Hello,

We equip roll and shaft grinding shops with handling gear. For one customer, and then for about ten sites a year, we need a hand-guided lifting manipulator on overhead rails, with a gripper for lying shafts.

The shafts weigh up to 125 kg, measure 150 to 200 mm across and have at least 1.1 m of plain body. They lie on skids with their axis 600 mm above the floor and go onto machine centres at 1000 mm. They are oily, and may be picked up to 50 mm off their middle without tipping. Now and then a long frame of the same weight must hang from four hooks, two at each end, with its eyes 2.2 to 2.6 m apart.

One operator moves the load over 2 m by 0.9 m and turns it through at least 300 degrees. It must not swing. He should start it with no more than 100 N and may run it into the end stops at 0.6 m/s. Lifting is powered, at 8 m/min and 2 m/min.

If air, power or a hose fails, the load stays held and stays up. Gripping and letting go must take both hands, and a hanging shaft must not be released. Reckon with 15 picks an hour on one shift for ten years, indoors, in grinding dust. We proof-test every unit at 125 percent load.

The roof beams run 3 m apart with their underside at 4.0 m; we hang your top rails from them with our own hangers. Rails and supply lines must stay within 5 m by 3.5 m. Everything hung from the roof, load included, may weigh 600 kg. On site there are 400 V three-phase at 50 Hz and air at 6 bar.

Please send us your proposal.

Regards

The designer's answer:

## What the shafts and the roof ask for

A 125 kg shaft weighs 1226 N, or 613 N at each of two gripping points. Picked 50 mm off its middle it adds 61 N m of tilt. The operator adds up to 100 N at the handle, far below the guide. A frame in slings puts the same 613 N much further out. Ten years make 15 × 8 × 220 × 10 = 264,000 grips, so the clamping structure is a fatigue case.

## Rigid axis, chain hoist, toes under the shaft

| Choice | Alternative at the brief's limits | Chosen |
|---|---|---|
| Carrying the load | A gripper on a free chain swings, and tips with 61 N m | Vertical slide on guides |
| Lift drive | An air cylinder needs 2640 N / 0.6 MPa, a 75 mm bore, and springs up when 125 kg is set down | Chain hoist with brake, clutch and two speeds |
| Hoist position | Under the frame it ends the lift with the shaft at 984 mm at best, below the 1000 mm centres | In a portal above the frame |
| Guide | Sliding pads with 0.5 mm play over 300 mm let the shaft move 2.4 mm | Profile rails and ball blocks |
| Grip | A friction clamp with factor 2 and oily µ = 0.1 needs 6.1 kN a side, more than a 160 mm cylinder gives | Toes under the shaft, 50 mm cylinder |

## Rails and frame

Two 3000 mm runway rails hang 3000 mm apart under the roof beams. Two 4000 mm bridge rails, 940 mm apart, carry the frame. Between buffers the bridge travels 1000 mm and the trolley 2230 mm. Both are pushed by hand. About 476 kg rolls with the bridge, and at an assumed 1 percent resistance that takes 476 × 9.81 × 0.01 = 47 N, so no travel motors are planned.

At 0.6 m/s the bridge meets its stops with ½ × 476 × 0.6² = 86 J. With the axis at an end of the bridge, about four fifths of the weight hang from one runway, whose buffer gets 0.8 × 86 = 69 J. The trolley's rubber buffers, 30 mm long, take an estimated 56 J each, which is too little there. Those in the runway rails are therefore 50 mm long and take about 56 × 50 / 30 = 93 J.

The frame is welded from 80 × 60 × 2 tube. The hoist hangs from a 50 × 50 × 2.5 portal beam. If the clutch slips at 4400 N, the beam sees 2080 N × 0.335 m = 697 N m, or 103 MPa before the hoist's own weight.

## Lift and its guide

Slide, swivel and gripper weigh an estimated 144 kg. With the shaft the hoist lifts 269 kg, 2640 N against its 3140 N. At 8 m/min that is about 350 W from a 720 W motor.

Two fixed slotted profiles hang from the frame, and two sliding ones run beside them. The guide rails are 1000 mm long because blocks 300 mm apart and 77.5 mm long, plus 600 mm of stroke, take 977.5 mm. A 70 × 70 × 3 tube between the sliding profiles carries the load. Push, tilt and the shaft's offset of up to 30 mm give it about 112 + 37 = 149 N m, only 9 MPa, which leaves reserve for jolts. Milled shoulders in its end plates set the guide rails apart, and a shim takes up the profiles' length.

## Swivel without a rotary joint

A 42CrMo4 shaft turns in two opposed 30208 taper roller bearings. A pin on the shaft flange meets a cushioned dog, which gives 170 degrees each way. Cable and hose therefore pass in loose loops and need no rotary joint.

## Gripper

Two heads stand 768 mm apart. In each, claws and V-jaws run on 25 mm hardened shafts. One cylinder pulls the claws with 1057 N, and a rocker with two links moves the jaws the opposite way, so each side closes with 528 N.

The toes fall 36 mm in 80 mm, and the V stands at 20 degrees. Twice the rated load spreads a head with 1226 / (80/36 + tan 20°) = 474 N, friction ignored. The V's middle sits 102 mm above the toes' lowest point, so that a 200 mm shaft bears on their slope too. With the V 6 mm lower, this shaft would bear on the toe's rounded tip, where the same sum with 90/50 gives 567 N, more than the 528 N.

Pilot check valves in all four cylinder ports hold the grip if pressure fails. Hinged fingers lift if they come down on a skid.

For frames, two posts fold outward and hang their slings 2380 mm apart. Each folded post bends over its rest with 613 N × 0.71 m, about 98 MPa. This case also governs the two cranked 50 × 40 × 2 beams: 613 N × 1.077 m / 2 = 330 N m each, about 70 MPa before their own weight.

## Made ten at a time

Ten units a year pay for no dies or patterns. The shapes are therefore mostly saw cuts, laser profiles and simple bends; fewer pieces are turned or milled.

| Pieces | Material | Process |
|---|---|---|
| Frame, portal, beams, posts | S235 tube | Sawn, welded, powder coated |
| Deck, cheeks, fingers, brackets | S235 plate | Laser-cut, some bent; pivots reamed |
| Column profiles | 6063-T6 | Sawn, tapped, anodised |
| Swivel housing | 6061-T6 | Turned, milled |
| Block carriers, shaft blocks | 6061-T6 | Sawn, milled |
| Swivel shaft | 42CrMo4 | Turned |
| Rockers, links | S235 | Laser-cut, reamed, zinc plated |
| Finger bushes | Phosphor bronze | Turned |
| Claw rollers, rubbing strips | Acetal | Turned; laser-cut |
| Jaw pads | NBR on 5052 | Laser-cut, bonded |

These seats are machined after welding, so that they line up: the block carriers' seat, the carriage sleeves and the swivel register.

Rails, trolleys, hoist, guide rails, bearings, cylinders, valves, slings and pendant are bought.

## Power, air and interlocks

Conductor lines inside the rails feed the hoist. The control cable and an 8 mm air hose run down the column through a hanging guide to a box on the gripper. The site's own air hose hangs in carriers on the rails.

A panel button and a pendant key must be held together to grip or let go. A load cell at the chain's end blocks opening until the load is set down, and blocks lifting above 138 kg. "Gripped" is reported only after pressure has stood for 3 s, so that the throttled stroke cannot fake it.

## Assembly and service

1. Fill and hang the runway rails, then the bridge.
2. Bolt the fixed column under the frame and fit the hoist.
3. Fit the slide, run it through its stroke, then tighten the block carriers. Raise the axis and bolt its frame to the trolleys.
4. Build gripper and swivel aside, push the socket onto the lift tube and draw it tight with two M12 screws.
5. Lay the lines, set the limits, proof-test, then set the load cell.

The same two screws release the whole gripper for service, once the control cable is unplugged, the cable tie round the air hose is cut and the hose is pulled off at the valve. Pads and ball bushes can be replaced singly.

## Check against the brief

| Target | Verdict |
|---|---|
| 125 kg | Met by calculation: 269 of 320 kg at the hoist |
| 150 to 200 mm shafts | Met: 255 mm open; at 150 mm about 5 mm of travel is left each side. Lifting off a set-down 200 mm shaft is to be tried |
| 1.1 m plain body | Met: jaws span 957 mm, and a pick 50 mm off needs 957 + 2 × 50 = 1057 mm |
| Axis at 600 and 1000 mm | Met: the V's middle runs from 544 to 1144 mm between buffers, and shafts sit up to 9 mm lower; limit switches stop slightly inside |
| 50 mm off middle | Met by estimate: about 1580 N on a ball bush rated 2180 N static |
| Frames with eyes 2.2 to 2.6 m apart | Met with the slings, 2.38 m apart; open for the rigid hangers that replace them |
| 2 × 0.9 m field | Met: 2.23 × 1.00 m |
| 300 degrees | Met: 340 |
| No swing | Met for shafts; missed for frames, which hang on slings. Before frames are released, rigid hangers that reach eyes 2.2 to 2.6 m apart must carry the hooks instead; their side load on the posts, and the (2600 − 2380) / 2 = 110 mm of extra reach, have to be worked out |
| 8 and 2 m/min | Met |
| No more than 100 N to start | 47 N at the assumed 1 percent; to be tested |
| Stops at 0.6 m/s | Energy met by estimate: at most 69 J on a runway buffer that takes 93 J, and 86 / 2 = 43 J on a trolley buffer that takes 56 J. Jolt on column and guide, and its lift on the trolleys' counter rollers, to be worked out, then tested |
| Held on failure, two hands, no release while hanging | Provided; to be tested |
| 264,000 grips | Not shown: estimated 100 MPa range at the cylinder mount's weld. That often, a fillet weld stands about 139 MPa at its toe (class 71) but 71 MPa at its root (class 36); the root has to be worked out, then tested. So has the hoist's duty class |
| Dust and oil | Sealed bearings and blocks, NBR pads; to be tested |
| 125 percent proof | 300 kg at the hoist; the 138 kg cut-off must be set aside for it; to be tested |
| Under 4.0 m, within 5 × 3.5 m | Met: rail caps end at 3.64 m; about 4.1 × 3.1 m |
| 600 kg | About 537 kg by estimate; to be weighed |

These are the weak spots; the misses among them stay open:

- The pieces add up to about 412 kg against my budget of 360 kg; 52 kg must come out of them.
- An operator can push at 0.7 m/s. With the axis at an end of the bridge, one runway buffer then gets 0.8 × 117 = 93 J and has nothing left. A trolley buffer gets up to 117 / 2 = 58 J and takes 56 J. It must become 50 mm long too, which leaves 2190 mm of travel; the runway's must be longer still, with 100 mm of travel to spare.
- At twice the load the grip has 11 percent in hand, but only at 6 bar and mid-shaft. Picked 50 mm off, one head is spread with 474 × 434 / 384 = 536 N, against 528 N, or 440 N at the 5 bar that already count as "gripped". The rated load needs only 268 N; twice the load needs a larger cylinder.
- Set down, a 200 mm shaft reaches 100 − 30 = 70 mm from the swivel axis toward the open toes, which stand at 75 mm; those 5 mm are to be tried. If they touch, the carriages must open further.
- The 3 s wait slows every pick, which has 3600 / 15 = 240 s.
- The shaft's axis sits 21 to 30 mm beside the swivel axis, up to 37 N m which the guide must carry.

The model that follows doesn't have the rigid hangers for frames yet.

design.py (build123d, millimetres) builds the pieces and their assembly, and ends with product, the parts list, where each made piece names the folder of its shop programs. Its other words: bodies: what moves as one, the first standing still; joins: how the copies of a body hold; joints: a tree, each at 0 in the pose drawn; stops: copies that meet at the end of a range; loops: pins that close a linkage; couples: gears, screws, belts and cables; cables: drawn only; order: each copy with the way it comes from, and how far; show: about six seconds of the product at work; stands: false if it is held, hung or bolted down; mounted: what a wall, door or bench holds; carries: the load of its use; yearly: how many are made in a year; spec: the ratings, loads, sizes and flows of such a product; drives: what moves each axis; tools: tool points with their payload; unit: two parts of one bought reducer or screw. Part 1 of 5:

FILE: design.py
"""Rail-mounted rigid lift axis with a chain hoist, a hand swivel and a two-head claw gripper for round loads."""

import math
from functools import cache

from build123d import *


# Heights stand above the floor of the hall. The fingers' tips hang at TIP_Z, which is z = 0 of the assembly.
TIP_Z = 467

# Light crane rails
RAIL_W, RAIL_H, RAIL_WALL, RAIL_SLOT = 70, 135, 3, 18
RAIL_FLAT, RAIL_KNEE, RAIL_EAVE, RAIL_RIDGE = 48, 17, 112, 124
CREST_W, CREST_T, CREST_WEB = 22, 5, 6
RAIL_SLEEVES = [(-37, 6), (37, 6), (0, 142)]  # the cap's screws, across and up
BRIDGE_Z, BRIDGE_Y, BRIDGE_START = 3245, 470, -2310
BRIDGE_L = 4000
RUNWAY_Z, RUNWAY_START, RUNWAY_L = 3485, -1050, 3000
RUNWAY_X = (-2000, 1000)
BRIDGE_STOP, RUNWAY_STOP, RAIL_STOP_L, RAIL_STOP_PITCH = 1180, 1210, 80, 40
HIGH_STOP_L, HIGH_STOP_LOW, HIGH_STOP_H, HIGH_STOP_BOLTS = 64, 26, 36, (22, 50)  # the hose carriers pass under it
HIGH_STOP_Z = HIGH_STOP_LOW + HIGH_STOP_H / 2
BRIDGE_CARRIERS, RUNWAY_CARRIERS, END_CLAMP_X, STRAP_X = (1285, 1455), (1370, 1600, 1800), 1585, 1375
CONDUCTOR_Z, CONDUCTOR_W = 92, 36
CAP_T, CAP_FEED_Z = 8, 72
BUFFER_D, BUFFER_H, LONG_BUFFER_H, BUFFER_STUD = 40, 30, 50, 10  # the long ones stop the bridge
BUFFER_THREAD = 12  # each stop in a rail carries a buffer
TIE_W, TIE_WALL, TIE_L = 40, 3, 1050
TROLLEY_L, TROLLEY_T, TROLLEY_BOLT, TROLLEY_DROP = 220, 10, 70, 38
WHEEL_D, WHEEL_X, WHEEL_Z = 56, 55, 31
TOW_X, TOW_Z, COLLECTOR_X = -90, -50, -135
HANGER_W, HANGER_EYE, HANGER_BOLT, HANGER_RISE, JAW_PLATE = 40, 16.2, 18, 14, 8

# Frame
FRAME_Z, FRAME_H, FRAME_W, FRAME_WALL, FRAME_L = 3085, 80, 60, 2, 1180
FRAME_TOP = FRAME_Z + FRAME_H
CROSS_X, COLUMN_BEAM_Y, CORNER_X = 365, 230, 490
BRACE_W, BRACE_LEG = 40, 150
BRACE_L = BRACE_LEG * math.sqrt(2)
SADDLE_L, SADDLE_W, SADDLE_T, SADDLE_BOLTS = 200, 116, 5, (150, 80)
CORNER_H, CORNER_T, CORNER_R = 70, 4, 5
GUSSET_H, GUSSET_T = 70, 5
SPACER_D, SPACER_WALL, BEAM_SLEEVE_D, BEAM_SLEEVE_WALL = 20, 3.5, 16, 2.5
SPACER_L = (SADDLE_W - TROLLEY_T) / 2 - CORNER_T
PORTAL_W, PORTAL_WALL, PORTAL_H = 50, 2.5, 220
WELD_GAP = 0.25  # holes are this much larger than what is welded into them
EAR_W, EAR_T, EAR_DROP, EAR_PLAY = 40, 8, 22, 0.5
EARTH_AT, EARTH_L, LUG_WIRE = (CROSS_X, -380), 16, 3.4
SMALL_TUBE, SMALL_WALL, HOSE_ARM_L, HOSE_ARM_Y = 30, 1.5, 160, 60
FILTER_X, FILTER_Z, FILTER_W, FILTER_SCREW, FILTER_TAB_T = 180, 3055, 40, 12, 6

# Chain hoist, about the load chain
CHAIN_X, HOIST_Z = -20, 3265
HOIST_X0, HOIST_X1, HOIST_LOW, HOIST_HIGH = -140, 75, -85, 73
HOIST_LUGS, HOIST_LUG_T = (-90, 50), 23
HOIST_PIN_Z = FRAME_TOP + PORTAL_H - EAR_DROP
HOIST_SHAFTS = [(-60, 0), (-67.5, -37.3), (-20, -36.2), (24, 0)]  # motor, two lay shafts and chain wheel
HOIST_CENTRES, STAGE_RATIO = (38, 47.5, 57), 3.75  # three helical stages
STAGE_FACES = [(43, 55), (58, 74), (77, 96)]
CASE_FRONT, CASE_WALLS, CASE_BACK = -50, (28, 40, 98), 110
MOTOR_END, FAN_END, COVER_END = -190, -250, 245
CHAIN_PER_TURN = 5 * 2 * 15  # five pockets, chain 5.25 x 15
BAG_SCREW_Y, BAG_SCREW_Z = 30, -52

# Columns: profiles of the 40 grid with slot 8
GRID, PROFILE_W, PROFILE_D, PROFILE_L = 40, 120, 80, 1160
SLOT_W, SLOT_LIP, SLOT_ROOM, SLOT_DEEP, CORE_D = 8.2, 4.5, 20, 12.2, 10.2
COLUMN_Y, FIXED_X, SLIDE_Z = 140, -140, 1187
FIXED_Z = FRAME_Z - PROFILE_L
COLUMN_IN, COLUMN_OUT = COLUMN_Y - PROFILE_D / 2, COLUMN_Y + PROFILE_D / 2
FIXED_FACE = FIXED_X + PROFILE_W / 2
HEAD_BRACKET_L, HEAD_BRACKET_FOOT, HEAD_BRACKET_H, HEAD_BRACKET_OUT = 340, 150, 80, 80
BRACKET_T, BRACKET_R = 6, 8
HEAD_BOLTS, HEAD_ROWS = (-150, -112, 112, 150), (30, 62)
COLUMN_SEAT_W, COLUMN_SEAT_T = 112, 10
LIFT_DOWN, LIFT_UP = 25, 575
GUIDE_H, GUIDE_T, GUIDE_ROWS = 365, 6, (25, 182.5, 340)
GUIDE_SEAT_W, GUIDE_SEAT = 148, 1  # milled flat after welding
CARRIER_X = FIXED_FACE + GUIDE_T - GUIDE_SEAT
GUIDE_POST_W, GUIDE_POST_D, GUIDE_POST_WALL, GUIDE_LID_T, BUFFER_X = 100, 80, 2, 8, -130
CARRIER_T, CARRIER_W, CARRIER_ROWS = 20, 59, (35, 135, 235, 335)
GUIDE_X, GUIDE_RAIL_Z, GUIDE_RAIL_L, GUIDE_PITCH, GUIDE_HOLES = -GRID, 1340, 1000, 60, 17
GUIDE_RAIL_W, GUIDE_RAIL_H, GUIDE_WAIST, GUIDE_SINK = 20, 17.5, 14.6, 8.5
BLOCK_H, BLOCK_W, BLOCK_L, BLOCK_STEEL, BLOCK_GAP, BLOCK_HOLES = 30, 44, 77.5, 50.5, 4.6, (36, 32)
BLOCK_ROWS = (35, 335)
CARRIER_Y = COLUMN_IN - BLOCK_H - CARRIER_T / 2
STOP_T, STOP_BEND, STOP_LEG, STOP_NECK, STOP_EAR, STOP_OUT, STOP_ROWS = 8, 12, 88, 120, 270, 78, (41, 73)
LIFT_TUBE_W, LIFT_TUBE_WALL, LIFT_TUBE_Z = 70, 3, 910
END_PLATE_W, END_PLATE_L, FOOT_T, HEAD_T = 112, 352, 8, 10
TONGUE_W, TONGUE_END, CABLE_WAY, CABLE_WAY_D = 100, -155, (26, 62), 20
FOOT_SEAT, HEAD_SEAT, SHIM_T = 2, 3, 1  # milled seats, whose shoulders set the guide rails apart
SLIDE_TOP = SLIDE_Z + PROFILE_L
FOOT_Z, HEAD_Z = SLIDE_Z + FOOT_SEAT - FOOT_T, SLIDE_TOP + SHIM_T - HEAD_SEAT
CONNECTOR_Z, CONNECTOR_L, CONNECTOR_D, TOP_CONNECTOR_Z = 1030, 70, 21, 2328
CLIP_Z, CLIP_W, CLIP_T, CLIP_SCREW, CLIP_OUT = 18, 14, 4, -20, CABLE_WAY[1] - LIFT_TUBE_W / 2
ANCHOR_W, ANCHOR_L, ANCHOR_BASE, ANCHOR_FLOOR, ANCHOR_H = 30, 76, 12, 18, 50
ANCHOR_FORK, ANCHOR_GAP, ANCHOR_PIN_Z, ANCHOR_SCREW = 30, 12, 34, 25
YOKE_W, YOKE_H, YOKE_T, YOKE_ROWS, YOKE_TIE = 96, 120, 5, (20, 100), (78, 25)
YOKE_Z = (1188, 2260)
STRIP_W, STRIP_L, STRIP_T, STRIP_X, STRIP_PITCH, STRIP_Z = 32, 175, 5, -46, 125, (2003, 2253)
GUIDE_END_TOP, GUIDE_END_LOW = (-76, 2300), (112, 1905)  # the ends of the hanging cable guide
TOP_CONNECTOR = (FIXED_X + GRID - CLIP_SCREW, -COLUMN_OUT - CLIP_OUT)
GUIDE_ARM_W, GUIDE_ARM_T, GUIDE_ARM_R, GUIDE_BAR_T = 40, 5, 6, 6

# Swivel
SWIVEL_TURN, SWIVEL_RANGE = 16, 170
SWIVEL_D, HOUSING_Z, FLANGE_Z, FLANGE_T, FLANGE_PCD = 148, 780, 875, 30, 128
SOCKET_W, SOCKET_WALL, SOCKET_L, SOCKET_BOLTS = 80, 3, 105, (957, 989)
SOCKET_SHIFT = (SOCKET_W - LIFT_TUBE_W) / 2 - SOCKET_WALL  # its screws draw the lift tube into one corner
PAD_W, PAD_H, PAD_T = 58, 62, 6
LIFT_SLEEVE_THREAD = 24
BEARING_BORE, BEARING_OD, BEARING_T, CONE_W, CUP_W = 40, 80, 19.75, 18, 16  # 30208
CUP_SEATS, SHOULDER_D = (810, 845), 70
SEAL_D, SEAL_W, NUT_D, NUT_H, SHAFT_TOP = 60, 8, 58, 14, 882
TOOL_Z, TOOL_D, TOOL_T, TOOL_PCD, SPIGOT_D, SPIGOT_L = 762, 150, 15, 120, 60, 6
STOP_R, STOP_PIN, STOP_GROOVE, STOP_DEEP = 56, 10, 12, 7.5
DOG_Y, DOG_Z, DOG_W, DOG_T, DOG_L, DOG_PIN, DOG_PIN_L = 55, 36, 18, 12, 37, 8, 30  # the stop dog hangs in the housing
CUSHION_L, CUSHION_H, CUSHION_Z, CUSHION_SQUEEZE = 20, 18, 9, 0.3
POCKET_L, POCKET_W, POCKET_R, POCKET_DEEP = DOG_W + 2 * CUSHION_L, DOG_T + 2, 5, 46

# Gripper frame: x along the beam
BAR_H, BAR_W, BAR_WALL, BAR_Y = 50, 40, 2, 105
BAR_LOW, BAR_HIGH, BAR_KNEE, BAR_END, BAR_SLOPE = 770, 910, 115, 505, 45
BAR_SHOULDER = BAR_KNEE + BAR_HIGH - BAR_LOW
SLOPE_L = (BAR_HIGH - BAR_LOW) / math.sin(math.radians(BAR_SLOPE))
BAR_GAP = 2 * BAR_Y - BAR_W
LID_T = 3
CENTRE_L, CENTRE_T, SENSOR_X = 226, 8, -98
HEAD_X, SHAFT_X, SHAFT_Z = 384, 96, 770
DECK_W, DECK_L, DECK_T, DECK_Z = 252, 560, 5, 810
DECK_TOP = DECK_Z + DECK_T
SIDE_H, SIDE_W, SIDE_WALL, SIDE_L, SIDE_MITRE = 70, 40, 1.5, 476, 25
SHAFT_BLOCK_W, SHAFT_BLOCK_T, SHAFT_BLOCK_LOW, SHAFT_BLOCK_SCREW = 60, 25, 28, 16
SHAFT_D, SHAFT_SEAT, BUSH_PLAY = 25, 10, 0.04  # hardened shaft, 25 h6 as sold
SHAFT_FREE = DECK_L / 2 - SHAFT_BLOCK_T
STOP_RING_D, STOP_RING_BORE, STOP_RING_T = 48, 24, 5  # it is stretched onto the shaft

# Carriages and their centring linkage
SLEEVE_D, SLEEVE_L, BUSH_D, BUSH_L = 48, 142, 40, 58
CIRCLIP_T, CIRCLIP_D, CIRCLIP_SLOT, CIRCLIP_IN = 1.75, 42.5, 1.85, 4  # DIN 472
BUSH_SPACER_D, BUSH_SPACER_WALL, BUSH_SPACER_L = 39, 3, 14
CARRIAGE_END, CYLINDER_STROKE = 206, 110
SHUT, OPENING = CARRIAGE_END - SLEEVE_L, SHAFT_FREE - STOP_RING_T - CARRIAGE_END  # each carriage's travel to its two stops
CYLINDER_OUT = (CYLINDER_STROKE + SHUT - OPENING) / 2
BASE_X0, BASE_X1, BASE_L, BASE_T = 38, 110, 122, 8
BASE_Z = SHAFT_Z - SLEEVE_D / 2 - BASE_T
CROSS_T, CROSS_W, CROSS_H, CARRIAGE_FACE = 8, 164, 62, CARRIAGE_END - 10
CYLINDER_W, CYLINDER_L, CYLINDER_HOLES, CYLINDER_CAP, PORT_IN = 65.5, CYLINDER_STROKE + 45, 46.5, 16.4, 8.2  # ISO 21287
CYLINDER_BORE, ROD_D, ROD_OUT = 50, 16, 8
ROD_JOINT_D, ROD_JOINT_L = 32, 48
CYLINDER_BACK = CYLINDER_L + ROD_OUT + CYLINDER_OUT + ROD_JOINT_L - CARRIAGE_FACE
MOUNT_W, MOUNT_T = 70, 10
MOUNT_ARM_H, MOUNT_ARM_R = 12, 20  # its arm reaches over the sleeve to the middle of the side beam
ELBOW_RISE, ELBOW_WAY, ELBOW_L, ELBOW_PILOT, ELBOW_TURN = 20, 15, 34, -10, -25  # the check valves on the cylinder's ports
ROCKER_R, ROCKER_ANGLE, LINK_L, LINK_W, LINK_T = 60, 0, 90, 24, 10
LINK_PIN, LINK_PIN_L, LINK_BUSH, THRUST_T, LINK_GAP = 10, 12, 12, 1.5, 2
PIN_HOLE = 12.2  # for the plain 12 shoulder of an ISO 7379 screw
DOWEL_FIT = 0.02  # holes for dowels are reamed this much under size
BOSS_D, BOSS_H, LINK_POST_D, LINK_POST_X = 30, 20, 22, 52
JOURNAL_D, JOURNAL_BUSH, JOURNAL_L, JOURNAL_THREAD = 16, 18, THRUST_T + LINK_T + 0.7, 14  # its end play allows for the rocker's rolled plate
JOURNAL_FIT = JOURNAL_D - 0.03  # 16 f7
ROCKER_Z = DECK_TOP + BOSS_H + THRUST_T
ROCKER_PIN = (ROCKER_R * math.cos(math.radians(ROCKER_ANGLE)), ROCKER_R * math.sin(math.radians(ROCKER_ANGLE)))
LINK_POST_Y = ROCKER_PIN[1] - math.sqrt(LINK_L**2 - (LINK_POST_X - ROCKER_PIN[0]) ** 2)
LINK_Z = ROCKER_Z + LINK_T + THRUST_T

# Claws and jaws
CLAW_X, CLAW_GAP, CHEEK_T, LOAD_Z = 72, 32, 4, 569
CLAW_W = CLAW_GAP + 2 * CHEEK_T
CLAW_PIN, FINGER_AT, ROLLER_AT = 16, (-142, 535), (-105, 643)
ROLLER_D, ROLLER_PLAY = 64, 1
FINGER_T, FINGER_BORE, FINGER_FLANGE, FINGER_PLAY = 10, 22, 30, 0.4
FINGER_SWING, FINGER_STOP_R, FINGER_STOP_ANGLE, FINGER_STOP_D, FINGER_SLOT = 30, 36, 120, 12, 13
WEB_T, SHELF_L, SHELF_AT, WEB_Y = 4, 50, (-225, 620), -180
JAW_Y, JAW_POST, JAW_POST_LOW, JAW_TIE_D, JAW_TIE_Z = 194, 25, 500, 10, 645
JAW_TOP_W, JAW_TOP_Y, JAW_TOP_T, JAW_SCREWS = 184, (140, 212), 6, (48, (150, 186))
JAW_NOTCH_W, JAW_NOTCH_Y = 76, 158  # room for the cylinder and its mount
VEE_W, VEE_T, VEE_R, VEE_BAND, VEE_WING, VEE_ANGLE, VEE_SCREW = 45, 6, 6, 36, 66, 20, 9
PRISM_W, PRISM_T, PRISM_H, PRISM_LAND = 48, 10, 156, 10
LINER_L, LINER_T, BACKING_T, LINER_AT, LINER_PITCH, LINER_HOLE = 58, 3, 5, 37, 30, 12

# Posts and slings
POST_X, POST_W, POST_WALL, POST_Z, POST_TOP = 335, 50, 1.5, 931, 1750
POST_PINS, POST_PLAY, POST_FOLD = (950, 985), 1, 90
POST_SLEEVE_L, POST_SLEEVE_WALL = POST_W + 2 * POST_PLAY - 0.5, 4
LUG_T, LUG_IN, LUG_OUT, LUG_H = 4, 75, 32, 92
LUG_Z, POST_PLATE_T = 915, 6  # the plate lies below the swing of the post's foot
LUG_GAP = POST_W + 2 * POST_PLAY
POST_STOP_H, POST_STOP_T, REST_W, REST_WALL, REST_L = 20, 10, 40, 3, 60  # the stops for the upright and the folded post
REST_Z = DECK_TOP + SIDE_H + REST_W / 2
KNOB_L, KNOB_TURNS = 75, 44
EYE_T, EYE_RISE, POST_LID_T, SHACKLE_TILT, SHACKLE_L = 10, 55, 4, 55, 50
TAG_LOOP_L, TAG_LOOP_R, TAG_WIRE, TAG_LEAN = 84, 7, 1.5, 13
PEG_D, PEG_L, PEG_Z, HOOK_Y, HOOK_R, HOOK_THICK, HOOK_EYE = 10, 116, 1220, 42, 29, 20, 72
PEG_HEAD_D, PEG_HEAD_T = 20, 4

# Handle and controls
HANDLE_D, HANDLE_WALL, HANDLE_R = 25, 2, 75
HANDLE_X, HANDLE_Y, HANDLE_LOW, HANDLE_HIGH, HANDLE_SEAM = 205, -375, 675, 1008, 0.2
UPRIGHT_X, UPRIGHT_BACK, UPRIGHT_D, UPRIGHT_R = 46, 50, 22, 50
CONSOLE_Z, CONSOLE_T, CONSOLE_BOLTS = 840, 6, (40, 76)
CONSOLE_Y = HANDLE_Y + UPRIGHT_BACK - UPRIGHT_D / 2
ARM_WALL, ARM_PLATE_W, ARM_PLATE_H, ARM_PLATE_T = 3, 60, 100, 8
ARM_RUN, ARM_RISE = -CONSOLE_Y - ARM_PLATE_T - BAR_Y - BAR_W / 2, CONSOLE_Z - BAR_LOW
ARM_L, ARM_ANGLE = math.hypot(ARM_RUN, ARM_RISE), math.degrees(math.atan2(ARM_RISE, ARM_RUN))
PANEL_W, PANEL_WALL, PANEL_SCREW, BUTTON_D, BUTTON_PITCH = 40, 3, (-10, 15), 16, 44
RIVET_NUT_D, RIVET_NUT_HEAD, RIVET_NUT_L = 7, 8, 12
LONG_PANEL, SHORT_PANEL = (-152, 840, 184), (38, 922, 60)  # x, z and length
PENDANT_X, PENDANT_Z, PENDANT_W, PENDANT_D, PENDANT_L = 128, 725, 76, 56, 238
PENDANT_SCREWS, HOLDER_W, HOLDER_WALL, HOLDER_L, HOLDER_Z = (840, 930), 50, 2, 200, 775
BOX_W, BOX_D, BOX_H, BOX_WALL, BOX_LID, BOX_Y = 148, 128, 100, 3, 14, -212
DIN_Y, DIN_SCREW, VALVE_Y = -25, 56, 28

# Depths of blind threads
CORE_THREAD, CARRIER_THREAD, HOUSING_THREAD, BLOCK_THREAD, SHAFT_THREAD, LID_THREAD = 33, 17, 22, 17, 24, 14

RIGHT, LEFT, BACK, FRONT, UP, DOWN = (1, 0, 0), (-1, 0, 0), (0, 1, 0), (0, -1, 0), (0, 0, 1), (0, 0, -1)
ON, UNDER = (Align.CENTER, Align.CENTER, Align.MIN), (Align.CENTER, Align.CENTER, Align.MAX)
SIDES = (-1, 1)
PITCH = {5: 0.8, 6: 1, 8: 1.25, 10: 1.5, 12: 1.75, 16: 2}
CLEAR = {5: 5.5, 6: 6.6, 8: 9, 10: 11, 12: 13, 16: 17}
CAP_HEAD = {5: (8.5, 4), 6: (10, 5), 8: (13, 6), 10: (16, 8), 12: (18, 10)}  # ISO 4762: head and key
HEXAGON = {6: (10, 4, 5.2, 7), 8: (13, 5.3, 6.8, 9.2), 10: (16, 6.4, 8.4, 11.4), 12: (18, 7.5, 10.8, 14.4)}  # flats, head, nut, locknut
SUNK_D = 11.2  # ISO 10642, M5
WASHER = {8: (8.4, 16, 1.6), 10: (10.5, 20, 2), 12: (13, 24, 2.5)}


def at(x, y, z, up=UP, along=None):
    """A place whose z points up and whose x points along; lying on its side, it has its y upright."""
    return Plane((x, y, z), x_dir=along or (RIGHT if up[2] else (-up[1], up[0], 0)), z_dir=up).location


def polar(radius, angle):
    return radius * math.cos(math.radians(angle)), radius * math.sin(math.radians(angle))


def outline(*corners):
    """A closed sketch through corners (x, y) or (x, y, radius)."""
    points = [c[:2] for c in corners]
    turn = sum(a[0] * b[1] - a[1] * b[0] for a, b in zip(points, points[1:] + points[:1]))
    with BuildSketch() as shape:
        Polygon(*(points if turn > 0 else points[::-1]), align=None)
        for x, y, *radius in corners:
            if radius:
                fillet(shape.vertices().sort_by_distance((x, y, 0))[0], radius[0])
    return shape.sketch


def both_sides(*corners):
    """The corners of a right half, followed by those of the left."""
    return [*corners, *[(-c[0], *c[1:]) for c in reversed(corners) if c[0]]]


def turned(*corners):
    """A body of revolution about z through corners (radius, z)."""
    with BuildPart() as body:
        with BuildSketch(Plane.XZ):
            add(outline(*corners))
        revolve(axis=Axis.Z)
    return body.part


def sleeve_of(d, wall, length):
    """A length of round tube that stands on z = 0."""
    with BuildPart() as sleeve:
        Cylinder(d / 2, length, align=ON)
        Hole(d / 2 - wall)
    return sleeve.part


def slab(x0, x1, y0, y1, z0, z1):
    return Solid.make_box(x1 - x0, y1 - y0, z1 - z0, Plane((x0, y0, z0)))


def rod(d, start, end):
    way = Vector(end) - Vector(start)
    return Solid.make_cylinder(d / 2, way.length, Plane(start, z_dir=way))


def tube(w, h, wall, length, start=0, end=0):
    """A hollow section along z, w along x, with mitres at its ends."""
    with BuildPart() as part:
        with BuildSketch(Plane.XY.offset(-w)):
            RectangleRounded(w, h, 2 * wall)
            RectangleRounded(w - 2 * wall, h - 2 * wall, wall, mode=Mode.SUBTRACT)
        extrude(amount=length + 2 * w)
        for z, mitre, keep in ((0, start, Keep.TOP), (length, end, Keep.BOTTOM)):
            split(bisect_by=Plane((0, 0, z), z_dir=(-math.tan(math.radians(mitre)), 0, 1)), keep=keep)
    return part.part


def tap_drill_depth(m, depth):
    return depth + 3 * PITCH[m]


def tapped(m, depth):
    """A blind tapped hole down from z = 0, with its tap drill and point."""
    core, deep = (m - PITCH[m]) / 2, tap_drill_depth(m, depth)
    return turned((0, 0), (m / 2, 0), (m / 2, -depth), (core, -depth), (core, -deep), (0, -deep - 0.6 * core))


def reamed(d, depth):
    """A blind reamed hole down from z = 0, with its drill and point."""
    core, deep = d / 2 - 0.15, depth + 0.5
    return turned((0, 0), (d / 2, 0), (d / 2, -depth), (core, -depth), (core, -deep), (0, -deep - 0.6 * core))


def angle_section(leg, flange, t, r):
    """The section of a plate that lies from -leg to 0 and is bent up there."""
    return outline((-leg, 0), (0, 0, r + t), (0, flange), (-t, flange), (-t, t, r), (-leg, t))


# ---- Standard parts ----


@cache
def make_cap_screw(m, length):
    head, key = CAP_HEAD[m]
    with BuildPart() as screw:
        add(turned((0, -length), (m / 2 - 0.6, -length), (m / 2, 0.6 - length), (m / 2, 0), (head / 2, 0), (head / 2, 0.9 * m), (head / 2 - 0.1 * m, m), (0, m)))
        with BuildSketch(Plane.XY.offset(m)):
            RegularPolygon(key / 2, 6, major_radius=False)
        extrude(amount=-0.55 * m, mode=Mode.SUBTRACT)
    return screw.part


@cache
def make_sunk_screw(length):
    with BuildPart() as screw:
        add(turned((0, -length), (2, -length), (2.5, 0.5 - length), (2.5, -3.1), (5.6, 0), (0, 0)))
        with BuildSketch():
            RegularPolygon(1.5, 6, major_radius=False)
        extrude(amount=-2.2, mode=Mode.SUBTRACT)
    return screw.part


def hexagon(flats, height):
    with BuildPart() as part:
        with BuildSketch():
            RegularPolygon(flats / 2, 6, major_radius=False)
        extrude(amount=height)
        edge = flats * 0.08
        add(turned((0, 0), (flats / 2 - 0.1, 0), (flats * 0.6, edge), (flats * 0.6, height - edge), (flats / 2 - 0.1, height), (0, height)), mode=Mode.INTERSECT)
    return part.part


@cache
def make_bolt(m, length):
    with BuildPart() as bolt:
        add(hexagon(*HEXAGON[m][:2]))
        add(turned((0, -length), (m / 2 - 0.6, -length), (m / 2, 0.6 - length), (m / 2, 0), (0, 0)))
    return bolt.part


@cache
def make_locknut(m):
    flats, _, height, overall = HEXAGON[m]
    with BuildPart() as nut:
        add(hexagon(flats, height))
        with Locations((0, 0, height)):
            Cone(0.47 * flats, 0.4 * flats, overall - height, align=ON)
        Hole(m / 2)
    return nut.part


@cache
def make_washer(m):
    bore, outside, thick = WASHER[m]
    return turned((bore / 2, 0), (outside / 2, 0), (outside / 2, thick), (bore / 2, thick))


@cache
def make_dowel(d, length):
    return turned((0, 0), (d / 2 - 1, 0), (d / 2, 1), (d / 2, length - 1), (d / 2 - 1, length), (0, length))


@cache
def make_stop_pin():
    with BuildPart() as pin:
        add(sleeve_of(FINGER_STOP_D, 2.5, CLAW_W))
        chamfer(pin.edges().filter_by(GeomType.CIRCLE).group_by(SortBy.RADIUS)[-1], 0.8)
        add(slab(-FINGER_STOP_D, 0, -0.5, 0.5, 0, CLAW_W), mode=Mode.SUBTRACT)
    return pin.part


@cache
def make_circlip():
    r = CIRCLIP_D / 2
    with BuildPart() as ring:
        with BuildSketch():
            Circle(r)
            with Locations((0, -0.8)):
                Circle(r - 3.1, mode=Mode.SUBTRACT)
            with Locations((0, 3.6 - r)):
                RectangleRounded(17, 4.4, 1)
                Rectangle(7, 10, mode=Mode.SUBTRACT)
            Circle(r, mode=Mode.INTERSECT)
            with Locations((0, 3.7 - r)), GridLocations(12, 1, 2, 1):
                Circle(1.25, mode=Mode.SUBTRACT)
        extrude(amount=CIRCLIP_T)
    return ring.part


@cache
def make_rivet_nut():
    r, head = RIVET_NUT_D / 2, RIVET_NUT_HEAD / 2
    return turned((2.5, -RIVET_NUT_L), (r - 0.4, -RIVET_NUT_L), (r, 0.4 - RIVET_NUT_L), (r, r - head), (head, 0), (2.8, 0), (2.8, 5.5 - RIVET_NUT_L), (2.5, 5.5 - RIVET_NUT_L))


@cache
def make_weld_nut():
    with BuildPart() as nut:
        add(hexagon(19, 10))
        Hole(6)
    return nut.part


@cache
def make_earth_stud():
    return turned((0, 0), (3.75, 0), (3.75, 1), (3, 1), (3, EARTH_L - 0.6), (2.4, EARTH_L), (0, EARTH_L))


@cache
def make_earth_lug(m):
    with BuildPart() as lug:
        Cylinder(m / 2 + 3, 1, align=ON)
        add(slab(0, m + 8, -2.5, 2.5, 0, 1))
        add(rod(6.7, (m + 7, 0, LUG_WIRE), (m + 20.5, 0, LUG_WIRE)))
        Hole(m / 2 + 0.2)
    return lug.part


@cache
def make_shoulder_screw(d, length, m, thread, head, key):
    height = 0.65 * d
    with BuildPart() as screw:
        add(turned((0, -thread), (m / 2 - 0.8, -thread), (m / 2, 0.8 - thread), (m / 2, 0), (d / 2 - 0.02, 0), (d / 2 - 0.02, length), (head / 2, length),
                   (head / 2, length + height - 0.7), (head / 2 - 0.7, length + height), (0, length + height)))
        with BuildSketch(Plane.XY.offset(length + height)):
            RegularPolygon(key / 2, 6, major_radius=False)
        extrude(amount=-0.6 * height, mode=Mode.SUBTRACT)
    return screw.part


def slot_nut_section():
    return Plane.YZ * outline(*both_sides((4.35, -6.4), (6.75, -4), (6.75, 0), (3.9, 0), (3.9, 1.2)))


@cache
def make_slot_nut(m):
    with BuildPart() as nut:
        extrude(slot_nut_section(), amount=11, both=True)
        Hole(m / 2)
    return nut.part


@cache
def make_slot_strip():
    with BuildPart() as strip:
        extrude(slot_nut_section(), amount=GUIDE_RAIL_L / 2, both=True)
        with GridLocations(GUIDE_PITCH, 1, GUIDE_HOLES, 1):
            Hole(2.5)
    return strip.part


@cache
def make_tube_plug(w, h, wall, hole=0):
    with BuildPart() as plug:
        with BuildSketch():
            RectangleRounded(w, h, 2 * wall)
        extrude(amount=4)
        chamfer(plug.edges().group_by(Axis.Z)[-1], 1.5)
        with BuildSketch():
            RectangleRounded(w - 2 * wall, h - 2 * wall, wall)
            RectangleRounded(w - 2 * wall - 4, h - 2 * wall - 4, 1, mode=Mode.SUBTRACT)
        extrude(amount=-10)
        if hole:
            Hole(hole / 2)
    return plug.part


@cache
def make_buffer(height):
    r = BUFFER_D / 2
    return turned((0, -BUFFER_STUD), (4, -BUFFER_STUD), (4, 0), (r, 0), (r, height, 3), (0, height))


@cache
def make_gland(m, cable, across=1):
    with BuildPart() as gland:
        add(hexagon(m + 4, 5))
        add(turned((0, -8), (m / 2, -8), (m / 2, 8), (m / 2 + 1.5, 8), (m / 2 + 1.5, 24, 4), (0, 24)))
        with GridLocations(SIGNAL_PITCH, SIGNAL_PITCH, across, across):
            Hole(cable / 2)
    return gland.part


@cache
def make_gland_nut(m):
    with BuildPart() as nut:
        add(hexagon(m + 4, 5))
        Hole(m / 2)
    return nut.part


@cache
def make_grommet():
    """It lies in a wall under z = 0."""
    bore, seat, rim = HOSE_D / 2, GROMMET_HOLE / 2, GROMMET_HOLE / 2 + 1
    return turned((bore, -BOX_WALL - 1.5), (rim, -BOX_WALL - 1.5), (rim, -BOX_WALL), (seat, -BOX_WALL), (seat, 0), (rim, 0), (rim, 1.5), (bore, 1.5))


@cache
def make_blanking_plug():
    return turned((0, -8), (10, -8), (10, 0), (12, 0), (12, 3, 1), (0, 3))


# ---- Light crane kit ----


def rail_outside():
    half, crest = RAIL_W / 2, RAIL_H - CREST_T
    return both_sides((RAIL_FLAT / 2, 0), (half, RAIL_KNEE, 8), (half, RAIL_EAVE, 6), (CREST_WEB / 2, RAIL_RIDGE), (CREST_WEB / 2, crest), (CREST_W / 2, crest), (CREST_W / 2, RAIL_H))


def rail_roof(y):
    """The height of the rail's inner roof."""
    return RAIL_RIDGE - 2 - y * (RAIL_RIDGE - RAIL_EAVE) / (RAIL_W / 2 - RAIL_WALL)


@cache
def make_rail(length, high_stop=None):
    inner = RAIL_W / 2 - RAIL_WALL
    with BuildPart() as rail:
        with BuildSketch(Plane.YZ):
            add(outline(*rail_outside()))
            add(outline(*both_sides((RAIL_SLOT / 2, -1), (RAIL_SLOT / 2, RAIL_WALL), (RAIL_FLAT / 2 - 1.6, RAIL_WALL), (inner, RAIL_KNEE + 1), (inner, rail_roof(inner)), (0, rail_roof(0)))), mode=Mode.SUBTRACT)
        extrude(amount=length)
        for end, inward in ((0, 1), (length, -1)):  # screw sleeves for the caps
            for y, z in RAIL_SLEEVES:
                add(rod(17, (end, y, z), (end + 40 * inward, y, z)))
                add(rod(10, (end, y, z), (end + 40 * inward, y, z)), mode=Mode.SUBTRACT)
        if high_stop:  # drilled on site
            with Locations(*[at(high_stop + x, 0, HIGH_STOP_Z, FRONT) for x in HIGH_STOP_BOLTS]):
                Hole(CLEAR[10] / 2)
    return rail.part


@cache
def make_conductor(length):
    half = CONDUCTOR_W / 2
    with BuildPart() as line:
        with BuildSketch(Plane.YZ.offset(40)):
            add(outline(*both_sides((half, CONDUCTOR_Z), (half, rail_roof(half)), (0, rail_roof(0)))))
            with Locations((0, CONDUCTOR_Z)), GridLocations(8, 1, 4, 1):  # three phases and earth
                Rectangle(4, 16, mode=Mode.SUBTRACT)
        extrude(amount=length - 80)
    return line.part


def wheel_pair(x, d):
    """Two wheels on their axle, standing on the rail's lips."""
    z = RAIL_WALL + d / 2
    with BuildPart() as pair:
        add(rod(d / 4, (x, -12, z), (x, 12, z)))
        for side in SIDES:
            add(rod(d, (x, side * 10, z), (x, side * 22, z)))
    return pair.part


@cache
def make_trolley():
    half = TROLLEY_L / 2
    with BuildPart() as trolley:
        with BuildSketch(Plane.XZ):
            add(outline(*both_sides((half - 10, -60, 6), (half - 10, 50, 6))))
            with Locations((0, -TROLLEY_DROP)):
                Circle(HANGER_EYE / 2, mode=Mode.SUBTRACT)
                with GridLocations(2 * TROLLEY_BOLT, 1, 2, 1):
                    Circle(CLEAR[12] / 2, mode=Mode.SUBTRACT)
            with Locations((TOW_X, TOW_Z)):
                Circle(4, mode=Mode.SUBTRACT)
        extrude(amount=TROLLEY_T / 2, both=True)
        for side in SIDES:
            add(wheel_pair(side * WHEEL_X, WHEEL_D))
            add(rod(RAIL_SLOT - 0.3, (side * 90, 0, -3), (side * 90, 0, 6)))  # guide roller in the slot
            add(rod(20, (side * 36, -22, -10.2), (side * 36, 22, -10.2)))  # counter roller
            add(rod(24, (side * (half - 12), 0, WHEEL_Z), (side * half, 0, WHEEL_Z)))  # buffer
    return trolley.part


@cache
def make_collector():
    x = COLLECTOR_X
    with BuildPart() as collector:
        add(slab(x - 60, x + 20, -9.5, 9.5, 20, CONDUCTOR_Z - 12))
        add(slab(x - 55, x + 15, -16, 16, CONDUCTOR_Z - 14, CONDUCTOR_Z - 4))
        for y in (-12, -4, 4, 12):  # carbon shoes
            add(slab(x - 45, x + 5, y - 1.8, y + 1.8, CONDUCTOR_Z - 5, CONDUCTOR_Z + 8))
        add(wheel_pair(x - 35, 40))
        add(slab(x - 14, x + 14, -5, 5, -60, 22))
        add(slab(x - 14, x + 14, -18, 14, -76, -50))  # terminal box
        add(slab(x, TOW_X + 8, -9, -TROLLEY_T / 2, TOW_Z - 8, TOW_Z + 8))  # tow strap
        add(rod(CLEAR[8], (TOW_X, -10, TOW_Z), (TOW_X, 0, TOW_Z)), mode=Mode.SUBTRACT)
    return collector.part


@cache
def make_rail_stop():
    with BuildPart() as stop:
        add(slab(0, RAIL_STOP_L, -21, 21, RAIL_WALL, 52))
        add(slab(0, RAIL_STOP_L, -8.5, 8.5, 1, RAIL_WALL))
        with Locations((RAIL_STOP_L / 2, 0, 0)), GridLocations(RAIL_STOP_PITCH, 1, 2, 1):
            Cylinder(5, 30, align=ON, mode=Mode.SUBTRACT)
        with Locations(at(0, 0, WHEEL_Z, LEFT)):
            Hole(4, BUFFER_THREAD)
    return stop.part


@cache
def make_rail_stop_plate():
    with BuildPart() as plate:
        with BuildSketch(), Locations((RAIL_STOP_L / 2, 0)):
            RectangleRounded(RAIL_STOP_L, RAIL_FLAT, 5)
            with GridLocations(RAIL_STOP_PITCH, 1, 2, 1):
                Circle(CLEAR[10] / 2, mode=Mode.SUBTRACT)
        extrude(amount=-8)
    return plate.part


@cache
def make_high_stop():
    """It halts the crane's trolley at its buffer, and leaves the lips and the slot free."""
    half = RAIL_W / 2 - RAIL_WALL
    with BuildPart() as stop:
        add(slab(0, HIGH_STOP_L, -half, half, HIGH_STOP_LOW, HIGH_STOP_LOW + HIGH_STOP_H))
        with Locations(*[at(x, 0, HIGH_STOP_Z, FRONT) for x in HIGH_STOP_BOLTS]):
            Hole(CLEAR[10] / 2)
        with Locations(at(0, 0, HIGH_STOP_Z, LEFT)):
            Hole(4, BUFFER_THREAD)
    return stop.part


@cache
def make_carrier():
    with BuildPart() as carrier:
        add(slab(-22, 22, -4, 4, -20, 20))
        add(wheel_pair(0, 20))
        with BuildSketch(Plane.XZ):
            add(outline(*both_sides((34, -80, 33), (34, -30), (44, -18), (44, -4))))
            with Locations((0, -48)):
                Circle(12, mode=Mode.SUBTRACT)
        extrude(amount=14, both=True)
    return carrier.part


@cache
def make_end_clamp():
    with BuildPart() as clamp:
        add(slab(-45, 45, -21, 21, RAIL_WALL, 12))
        add(slab(-40, 40, -8, 8, -1, 4))
        add(slab(-50, 50, -24, 24, -20, 0))
        add(slab(-24, 24, -18, 18, -90, -19))
        add(rod(14, (-30, 0, -60), (30, 0, -60)), mode=Mode.SUBTRACT)
    return clamp.part


@cache
def make_strap():
    half = RAIL_W / 2
    with BuildPart() as strap:
        with BuildSketch(Plane.YZ):
            add(outline(*both_sides((RAIL_FLAT / 2 + 0.6, -1), (half + 1, RAIL_KNEE - 0.3), (half + 1, RAIL_EAVE + 0.4), (CREST_W / 2 + 0.4, RAIL_H + 1))))
            add(outline(*both_sides((RAIL_FLAT / 2, 0), (half, RAIL_KNEE), (half, RAIL_EAVE), (CREST_W / 2, RAIL_H))), mode=Mode.SUBTRACT)
        extrude(amount=7, both=True)
    return strap.part


@cache
def make_hanger_fork():
    pin = RUNWAY_Z - TROLLEY_DROP - BRIDGE_Z - RAIL_H
    with BuildPart() as fork:
        add(slab(-32, 32, -CREST_W / 2, CREST_W / 2, 0, 32))
        with BuildSketch(Plane.YZ):
            add(outline(*both_sides((CREST_W / 2, 28), (19, 40), (19, pin + 19, 14))))
        extrude(amount=HANGER_W / 2, both=True)
        add(slab(-TROLLEY_T / 2 - 0.5, TROLLEY_T / 2 + 0.5, -20, 20, pin - 24, pin + 20), mode=Mode.SUBTRACT)
        add(rod(HANGER_EYE, (-30, 0, pin), (30, 0, pin)), mode=Mode.SUBTRACT)
        for side in SIDES:
            add(rod(CLEAR[10], (side * HANGER_BOLT, -20, HANGER_RISE), (side * HANGER_BOLT, 20, HANGER_RISE)), mode=Mode.SUBTRACT)
    return fork.part


@cache
def make_hanger_jaw():
    face = CREST_W / 2
    with BuildPart() as jaw:
        with BuildSketch(Plane.YZ):
            add(outline((face, 27), (face, -CREST_T), (CREST_WEB / 2 + 0.5, -CREST_T), (CREST_WEB / 2 + 0.5, -10.5), (face + JAW_PLATE, -10.5, 4), (face + JAW_PLATE, 27, 4)))
        extrude(amount=36, both=True)
        for side in SIDES:
            add(rod(CLEAR[10], (side * HANGER_BOLT, 0, HANGER_RISE), (side * HANGER_BOLT, 30, HANGER_RISE)), mode=Mode.SUBTRACT)
    return jaw.part


# ---- Chain hoist, 320 kg ----
# Its inside, with gears drawn as plain pitch cylinders

HOIST_BEARINGS = [(0, MOTOR_END + 1, 12), (0, CASE_WALLS[2] + 2, 12), (1, CASE_WALLS[0] + 2, 12), (1, CASE_WALLS[2] + 2, 12),
                  (2, CASE_WALLS[0] + 2, 12), (2, CASE_WALLS[2] + 2, 12), (3, -32, 20), (3, CASE_WALLS[2], 20)]  # shaft, y and bore
BALL_BEARING = {12: (28, 8), 20: (42, 12)}  # 6001 and 6004
HOIST_GLANDS = [(40, -45, 12), (-100, -45, 12), (-65, -45, 5)]  # supply, control and slack-chain switch: x, z and cable


def on_shaft(shaft, d, y0, y1):
    x, z = HOIST_SHAFTS[shaft]
    return rod(d, (x, y0, z), (x, y1, z))


def hoist_shell(x0, x1, z0, z1, y0, y1, r):
    with BuildPart() as shell:
        with BuildSketch(Plane.XZ.offset(-y0)), Locations(((x0 + x1) / 2, (z0 + z1) / 2)):
            RectangleRounded(x1 - x0, z1 - z0, r)
        extrude(amount=y0 - y1)
    return shell.part


def pinion_d(stage):
    return 2 * HOIST_CENTRES[stage] / (1 + STAGE_RATIO)


@cache
def make_hoist_case():
    pin = HOIST_PIN_Z - HOIST_Z
    with BuildPart() as case:
        add(hoist_shell(HOIST_X0, HOIST_X1, HOIST_LOW, HOIST_HIGH, CASE_FRONT, CASE_BACK, 22))
        for x in HOIST_LUGS:
            with BuildSketch(Plane.YZ.offset(x)):
                add(outline(*both_sides((34, HOIST_HIGH - 6), (17, pin + 18, 16))))
                with Locations((0, pin)):
                    Circle(CLEAR[12] / 2, mode=Mode.SUBTRACT)
            extrude(amount=HOIST_LUG_T / 2, both=True)
        add(hoist_shell(HOIST_X0 + 5, HOIST_X1 - 4, HOIST_LOW + 5, HOIST_HIGH - 5, *CASE_WALLS[1:], 17), mode=Mode.SUBTRACT)  # gear room
        add(hoist_shell(HOIST_X0 + 5, -24, HOIST_LOW + 5, HOIST_HIGH - 5, CASE_FRONT + 8, CASE_WALLS[0], 17), mode=Mode.SUBTRACT)  # clutch room
        add(on_shaft(3, 72, -18, 18), mode=Mode.SUBTRACT)
        for x in (0, 2 * HOIST_SHAFTS[3][0]):  # ways of the load strand and the slack strand
            add(rod(20, (x, 0, HOIST_LOW), (x, 0, 0)), mode=Mode.SUBTRACT)
        add(on_shaft(0, 64, CASE_FRONT, CASE_FRONT + 8), mode=Mode.SUBTRACT)
        add(on_shaft(0, 20, CASE_WALLS[0], CASE_BACK), mode=Mode.SUBTRACT)
        add(on_shaft(3, 26, -34, CASE_BACK), mode=Mode.SUBTRACT)
        for shaft, y, bore in HOIST_BEARINGS[1:]:
            add(on_shaft(shaft, BALL_BEARING[bore][0], y, y + BALL_BEARING[bore][1]), mode=Mode.SUBTRACT)
            add(on_shaft(shaft, bore + 6, y - 2, y + 10), mode=Mode.SUBTRACT)
        for side in SIDES:
            add(rod(8, (HOIST_X1, side * BAG_SCREW_Y, BAG_SCREW_Z), (HOIST_X1 - 16, side * BAG_SCREW_Y, BAG_SCREW_Z)), mode=Mode.SUBTRACT)
    return case.part


@cache
def make_hoist_motor_housing():
    x, _ = HOIST_SHAFTS[0]
    with BuildPart() as housing:
        add(on_shaft(0, 124, MOTOR_END, CASE_FRONT))
        for z in range(-66, 67, 12):  # cooling fins
            add(slab(x - 76, x + 105, MOTOR_END, CASE_FRONT, z - 1.5, z + 1.5))
        add(slab(x - 3, x + 3, MOTOR_END, CASE_FRONT, -67, 67))
        add(on_shaft(0, 110, MOTOR_END + 10, CASE_FRONT), mode=Mode.SUBTRACT)
        add(on_shaft(0, 28, MOTOR_END + 1, MOTOR_END + 10), mode=Mode.SUBTRACT)
        add(on_shaft(0, 18, MOTOR_END, MOTOR_END + 1), mode=Mode.SUBTRACT)
    return housing.part


@cache
def make_hoist_stator():
    with BuildPart() as stator:
        add(on_shaft(0, 110, -155, -75))
        add(on_shaft(0, 98, -175, -55))  # winding heads
        add(on_shaft(0, 62, -175, -55), mode=Mode.SUBTRACT)
    return stator.part


@cache
def make_hoist_rotor():
    with BuildPart() as rotor:
        add(on_shaft(0, 12, -222, 128))
        add(on_shaft(0, 61, -158, -72))
        add(on_shaft(0, 30, -222, -200))
        for angle in range(0, 180, 30):  # fan blades
            with Locations(at(HOIST_SHAFTS[0][0], -211, 0, BACK) * Rot(0, 0, angle)):
                Box(120, 2, 20)
        add(on_shaft(0, 56, -34, -10))  # slip clutch
        add(on_shaft(0, 26, -10, 18))  # its spring
        add(on_shaft(0, pinion_d(0) - 0.3, *STAGE_FACES[0]))
        add(on_shaft(0, 76, 118, 125))  # brake disc
    return rotor.part


@cache
def make_hoist_lay_shaft(shaft):
    with BuildPart() as lay:
        add(on_shaft(shaft, 12, CASE_WALLS[0] + 2, CASE_BACK - 2))
        add(on_shaft(shaft, pinion_d(shaft - 1) * STAGE_RATIO - 0.3, *STAGE_FACES[shaft - 1]))
        add(on_shaft(shaft, pinion_d(shaft) - 0.3, *STAGE_FACES[shaft]))
    return lay.part


@cache
def make_hoist_chain_wheel():
    x, z = HOIST_SHAFTS[3]
    with BuildPart() as wheel:
        add(on_shaft(3, 20, -32, CASE_BACK + 6))
        add(on_shaft(3, pinion_d(2) * STAGE_RATIO - 0.3, *STAGE_FACES[2]))
        add(on_shaft(3, 58, -16, 16))
        with Locations(at(x, 0, z, BACK)), PolarLocations(x + 5, 5):  # pockets
            Box(15, 25, 18, mode=Mode.SUBTRACT)
    return wheel.part


@cache
def make_hoist_bearing(bore):
    outside, wide = BALL_BEARING[bore]
    r, mid = outside / 2, (outside + bore) / 4
    return turned((bore / 2 + 0.02, 0), (mid - 2, 0), (mid - 2, 0.6), (mid + 2, 0.6), (mid + 2, 0), (r, 0), (r, wide), (mid + 2, wide), (mid + 2, wide - 0.6), (mid - 2, wide - 0.6), (mid - 2, wide), (bore / 2 + 0.02, wide))


@cache
def make_hoist_brake():
    with BuildPart() as brake:
        add(on_shaft(0, 96, CASE_BACK, 160))
        add(on_shaft(0, 78, 117.8, 125.2), mode=Mode.SUBTRACT)  # air gap 0.4
        add(on_shaft(0, 24, CASE_BACK, 160), mode=Mode.SUBTRACT)
        add(on_shaft(0, 74, 134, 152), mode=Mode.SUBTRACT)  # coil and springs
        add(on_shaft(0, 72, 135, 152))
        add(on_shaft(0, 24, CASE_BACK, 160), mode=Mode.SUBTRACT)
    return brake.part


@cache
def make_hoist_limit_switch():
    with BuildPart() as switch:
        add(slab(-4, 54, CASE_BACK, 160, -30, 28))
        add(on_shaft(3, 21, CASE_BACK, CASE_BACK + 8), mode=Mode.SUBTRACT)
    return switch.part


@cache
def make_hoist_switchgear():
    with BuildPart() as gear:
        add(slab(-128, 62, 160, 163, -62, 58))
        for x in (-126, -78, -30):  # main, direction and speed contactors
            add(slab(x, x + 45, 163, 205, -5, 52))
            add(slab(x, x + 45, 205, 222, 8, 39))
        add(slab(20, 60, 163, 215, -5, 52))  # transformer and rectifier
        add(slab(-120, 58, 163, 195, -58, -30))  # terminals and fuses
    return gear.part


@cache
def make_hoist_cover():
    with BuildPart() as cover:
        add(hoist_shell(HOIST_X0, HOIST_X1, HOIST_LOW + 5, HOIST_HIGH, CASE_BACK, COVER_END, 22))
        fillet(cover.edges().group_by(Axis.Y)[-1], 12)
        add(hoist_shell(HOIST_X0 + 3, HOIST_X1 - 3, HOIST_LOW + 8, HOIST_HIGH - 3, CASE_BACK, COVER_END - 6, 19), mode=Mode.SUBTRACT)
        for x, z, cable in HOIST_GLANDS:  # M20 x 1.5 entries
            add(rod(25, (x, COVER_END - 1, z), (x, COVER_END + 22, z)))
            add(rod(cable + 0.5, (x, COVER_END - 8, z), (x, COVER_END + 22, z)), mode=Mode.SUBTRACT)
    return cover.part


@cache
def make_hoist_fan_cover():
    x0, x1, z0, z1 = HOIST_X0, HOIST_X1 - 15, HOIST_LOW + 5, HOIST_HIGH + 12
    with BuildPart() as cover:
        add(hoist_shell(x0, x1, z0, z1, FAN_END, MOTOR_END, 34))
        fillet(cover.edges().group_by(Axis.Y)[0], 12)
        add(hoist_shell(x0 + 5, x1 - 5, z0 + 5, z1 - 5, FAN_END + 5, MOTOR_END, 29), mode=Mode.SUBTRACT)
        with BuildSketch(Plane.XZ.offset(-FAN_END)), Locations(((x0 + x1) / 2, 10)):  # grille
            with GridLocations(14, 14, 7, 7):
                Rectangle(9, 9)
            Circle(55, mode=Mode.INTERSECT)
        extrude(amount=-6, mode=Mode.SUBTRACT)
        with Locations(at((x0 + x1) / 2, FAN_END, (z0 + z1) / 2, FRONT)), GridLocations(x1 - x0 - 56, z1 - z0 - 56, 2, 2):  # its screws
            Cylinder(4.5, 3, align=ON)
    return cover.part


@cache
def make_chain_container():
    rows = [(-305, 50, 170, 70), (-235, 26, 205, 112), (-105, 26, 205, 112)]  # z, x from, x to, width
    with BuildPart() as bag:
        for wall, mode in ((0, Mode.ADD), (3, Mode.SUBTRACT)):
            for k, (z, x0, x1, wide) in enumerate(rows):
                with BuildSketch(Plane.XY.offset(z + (wall if k == 0 else 0))), Locations(((x0 + x1) / 2, 0)):
                    RectangleRounded(x1 - x0 - 2 * wall, wide - 2 * wall, 22 - wall)
            loft(ruled=True, mode=mode)
        add(slab(HOIST_X1, HOIST_X1 + 4, -54, 54, -130, BAG_SCREW_Z + 14))
        for side in SIDES:
            add(rod(CLEAR[8], (HOIST_X1, side * BAG_SCREW_Y, BAG_SCREW_Z), (HOIST_X1 + 4, side * BAG_SCREW_Y, BAG_SCREW_Z)), mode=Mode.SUBTRACT)
    return bag.part

@cache
def make_slack_switch():
    with BuildPart() as switch:
        with BuildSketch(Plane.XZ):
            add(outline(*both_sides((14, -14, 13), (14, 24))))
            Circle(6.1, mode=Mode.SUBTRACT)
        extrude(amount=ANCHOR_GAP / 2 - 0.2, both=True)
        add(turned((0, 20), (15, 20), (15, 62), (12, 66), (12, 76), (0, 76)))
    return switch.part


@cache
def make_filter_regulator():
    half = FILTER_W / 2
    with BuildPart() as unit:
        Box(FILTER_W, FILTER_W, FILTER_W)
        add(turned((0, -80), (5, -80), (5, -70), (16, -66, 8), (16, -half), (0, -half)))  # bowl and drain
        add(rod(30, (0, -half, 0), (0, -half - 22, 0)))  # knob
        for side in SIDES:
            add(rod(14, (side * half, 0, 0), (side * (half + 14), 0, 0)))
            add(rod(5, (side * FILTER_SCREW, half, 0), (side * FILTER_SCREW, half - 10, 0)), mode=Mode.SUBTRACT)
    return unit.part


@cache
def make_air_coupling():
    return turned((0, -45), (4, -45), (5, -36), (5, -28), (9, -28), (9, -4), (7, 0), (0, 0))


@cache
def make_cable_connector():
    middle, r = CONNECTOR_L / 2, CONNECTOR_D / 2
    return turned((0, 0), (8, 0), (r, 10), (r, middle - 10), (13, middle - 10, 1), (13, middle + 10, 1), (r, middle + 10), (r, CONNECTOR_L - 10), (8, CONNECTOR_L), (0, CONNECTOR_L))


@cache
def make_connector_clip():
    """Its foot lies on z = 0, and the connector along y."""
    with BuildPart() as clip:
        with BuildSketch(Plane.XZ):
            add(outline((CLIP_SCREW - 7, 0), (4, 0), (4, CLIP_OUT), (-6, CLIP_OUT), (-6, CLIP_T, 3), (CLIP_SCREW - 7, CLIP_T)))
            with Locations((0, CLIP_OUT)):
                Circle(CONNECTOR_D / 2 + 2.5)
                Circle(CONNECTOR_D / 2, mode=Mode.SUBTRACT)
        extrude(amount=CLIP_W / 2, both=True)
        with Locations((CLIP_SCREW, 0)):
            Hole(CLEAR[5] / 2)
    return clip.part


# ---- Guide and swivel ----


@cache
def make_profile_cap():
    with BuildPart() as cap:
        with BuildSketch():
            RectangleRounded(PROFILE_W, PROFILE_D, 4)
        extrude(amount=-5)
        with GridLocations(2 * GRID, GRID, 2, 2):
            Cylinder(CORE_D / 2 + 0.045, 12, align=ON)
    return cap.part


def guide_rail_section(play):
    w, n, h = GUIDE_RAIL_W / 2 + play, GUIDE_WAIST / 2 + play, GUIDE_RAIL_H
    return Plane.YZ * outline(*both_sides((w, -play), (w, h * 0.45), (n, h * 0.58), (n, h * 0.68), (w, h * 0.8), (w, h * 0.95 + play), (w - h * 0.05, h + play)))


@cache
def make_guide_rail():
    with BuildPart() as rail:
        extrude(guide_rail_section(0), amount=GUIDE_RAIL_L / 2, both=True)
        with Locations((0, 0, GUIDE_RAIL_H)), GridLocations(GUIDE_PITCH, 1, GUIDE_HOLES, 1):
            CounterBoreHole(3, 4.75, GUIDE_SINK)
    return rail.part


@cache
def make_guide_block():
    with BuildPart() as block:
        with Locations((0, 0, BLOCK_GAP)):
            Box(BLOCK_STEEL, BLOCK_W, BLOCK_H - BLOCK_GAP, align=ON)
            Box(BLOCK_L, BLOCK_W - 1.5, BLOCK_H - BLOCK_GAP - 1.5, align=ON)  # end caps and wipers
        extrude(guide_rail_section(0.05), amount=BLOCK_L, both=True, mode=Mode.SUBTRACT)
        with Locations((0, 0, BLOCK_H)), GridLocations(*BLOCK_HOLES, 2, 2):
            Cylinder(2.5, 6, align=UNDER, mode=Mode.SUBTRACT)
    return block.part


@cache
def make_cable_guide_end():
    with BuildPart() as end:
        add(slab(-14, 14, -26, 12, 0, 4))
        add(slab(-17, 17, -45, -12, 0, 34))
        add(slab(-13, 13, -46, -11, 4, 30), mode=Mode.SUBTRACT)
        Hole(CLEAR[5] / 2)
    return end.part


RACE_APEX, RACE_SLOPE, ROLLER_LEAN, ROLLER_PLACE, ROLLERS = -131, 0.247, 12, 144.4, 17


@cache
def make_bearing_cup():
    return turned((0.05 - RACE_APEX * RACE_SLOPE, 0), (BEARING_OD / 2, 0, 1.5), (BEARING_OD / 2, CUP_W), (0.05 + (CUP_W - RACE_APEX) * RACE_SLOPE, CUP_W))


@cache
def make_bearing_cone():
    bore, low = BEARING_BORE / 2, BEARING_T - CONE_W
    with BuildPart() as cone:
        add(turned((bore, low), (25.3, low), (25.3, 4), (24.6, 4), (26.8, 16.4), (29.6, 16.4), (29.6, BEARING_T), (bore, BEARING_T, 1.5)))
        with Locations(*[Rot(0, 0, 360 * k / ROLLERS) * Pos(0, 0, RACE_APEX) * Rot(0, ROLLER_LEAN, 0) * Pos(0, 0, ROLLER_PLACE) for k in range(ROLLERS)]):
            Cone(4.5, 4.9, 12)
    return cone.part


@cache
def make_shaft_seal():
    r, out = SEAL_D / 2, BEARING_OD / 2
    return turned((r + 1.8, 0), (out, 0), (out, SEAL_W), (out - 2.6, SEAL_W), (out - 2.6, 2.2), (r + 2.4, 2.2), (r + 2.8, 7.4), (r + 1.8, 7.4), (r, 5.8))


@cache
def make_shaft_nut():
    with BuildPart() as nut:
        add(turned((BEARING_BORE / 2, 0), (25, 0), (NUT_D / 2, 2), (NUT_D / 2, NUT_H), (BEARING_BORE / 2, NUT_H)))
        with PolarLocations(NUT_D / 2, 4):
            Box(5, 6, 2 * NUT_H, mode=Mode.SUBTRACT)
    return nut.part


@cache
def make_stop_cushion():
    length = CUSHION_L + CUSHION_SQUEEZE
    with BuildPart() as cushion:
        with BuildSketch(), Locations((length / 2 - CUSHION_SQUEEZE, 0)):
            RectangleRounded(length, DOG_T, 4)
        extrude(amount=CUSHION_H)
    return cushion.part


# ---- Gripper units ----


@cache
def make_ball_bush():
    r, bore = BUSH_D / 2 - 0.005, (SHAFT_D + BUSH_PLAY) / 2
    return turned((bore, 1.2), (17, 1.2), (17, 0), (r - 0.8, 0), (r, 0.8), (r, BUSH_L - 0.8), (r - 0.8, BUSH_L), (17, BUSH_L), (17, BUSH_L - 1.2), (bore, BUSH_L - 1.2))


@cache
def make_plain_bush(pin, outside):
    return turned((pin / 2 + 0.01, 0), (outside / 2, 0), (outside / 2, LINK_T), (pin / 2 + 0.01, LINK_T))


@cache
def make_thrust_washer(pin, outside):
    return sleeve_of(outside, (outside - pin) / 2 - 0.1, THRUST_T)


@cache
def make_pivot_washer():
    return turned((4.2, 0), (12, 0), (12, 2), (4.2, 2))


@cache
def make_stop_ring():
    return sleeve_of(STOP_RING_D, (STOP_RING_D - STOP_RING_BORE) / 2, STOP_RING_T)


@cache
def make_rod_joint():
    r = ROD_JOINT_D / 2
    with BuildPart() as joint:
        add(turned((0, -12), (4.4, -12), (5, -11.4), (5, 0), (8, 0), (8, 8), (r, 8, 1), (r, 30, 1), (10, 30), (10, ROD_JOINT_L), (5, ROD_JOINT_L), (5, ROD_JOINT_L - 16), (0, ROD_JOINT_L - 16)))
        with Locations((0, 0, ROD_JOINT_L - 8)), GridLocations(21, 1, 2, 1):  # spanner flats
            Box(4, 20, 12, mode=Mode.SUBTRACT)
    return joint.part
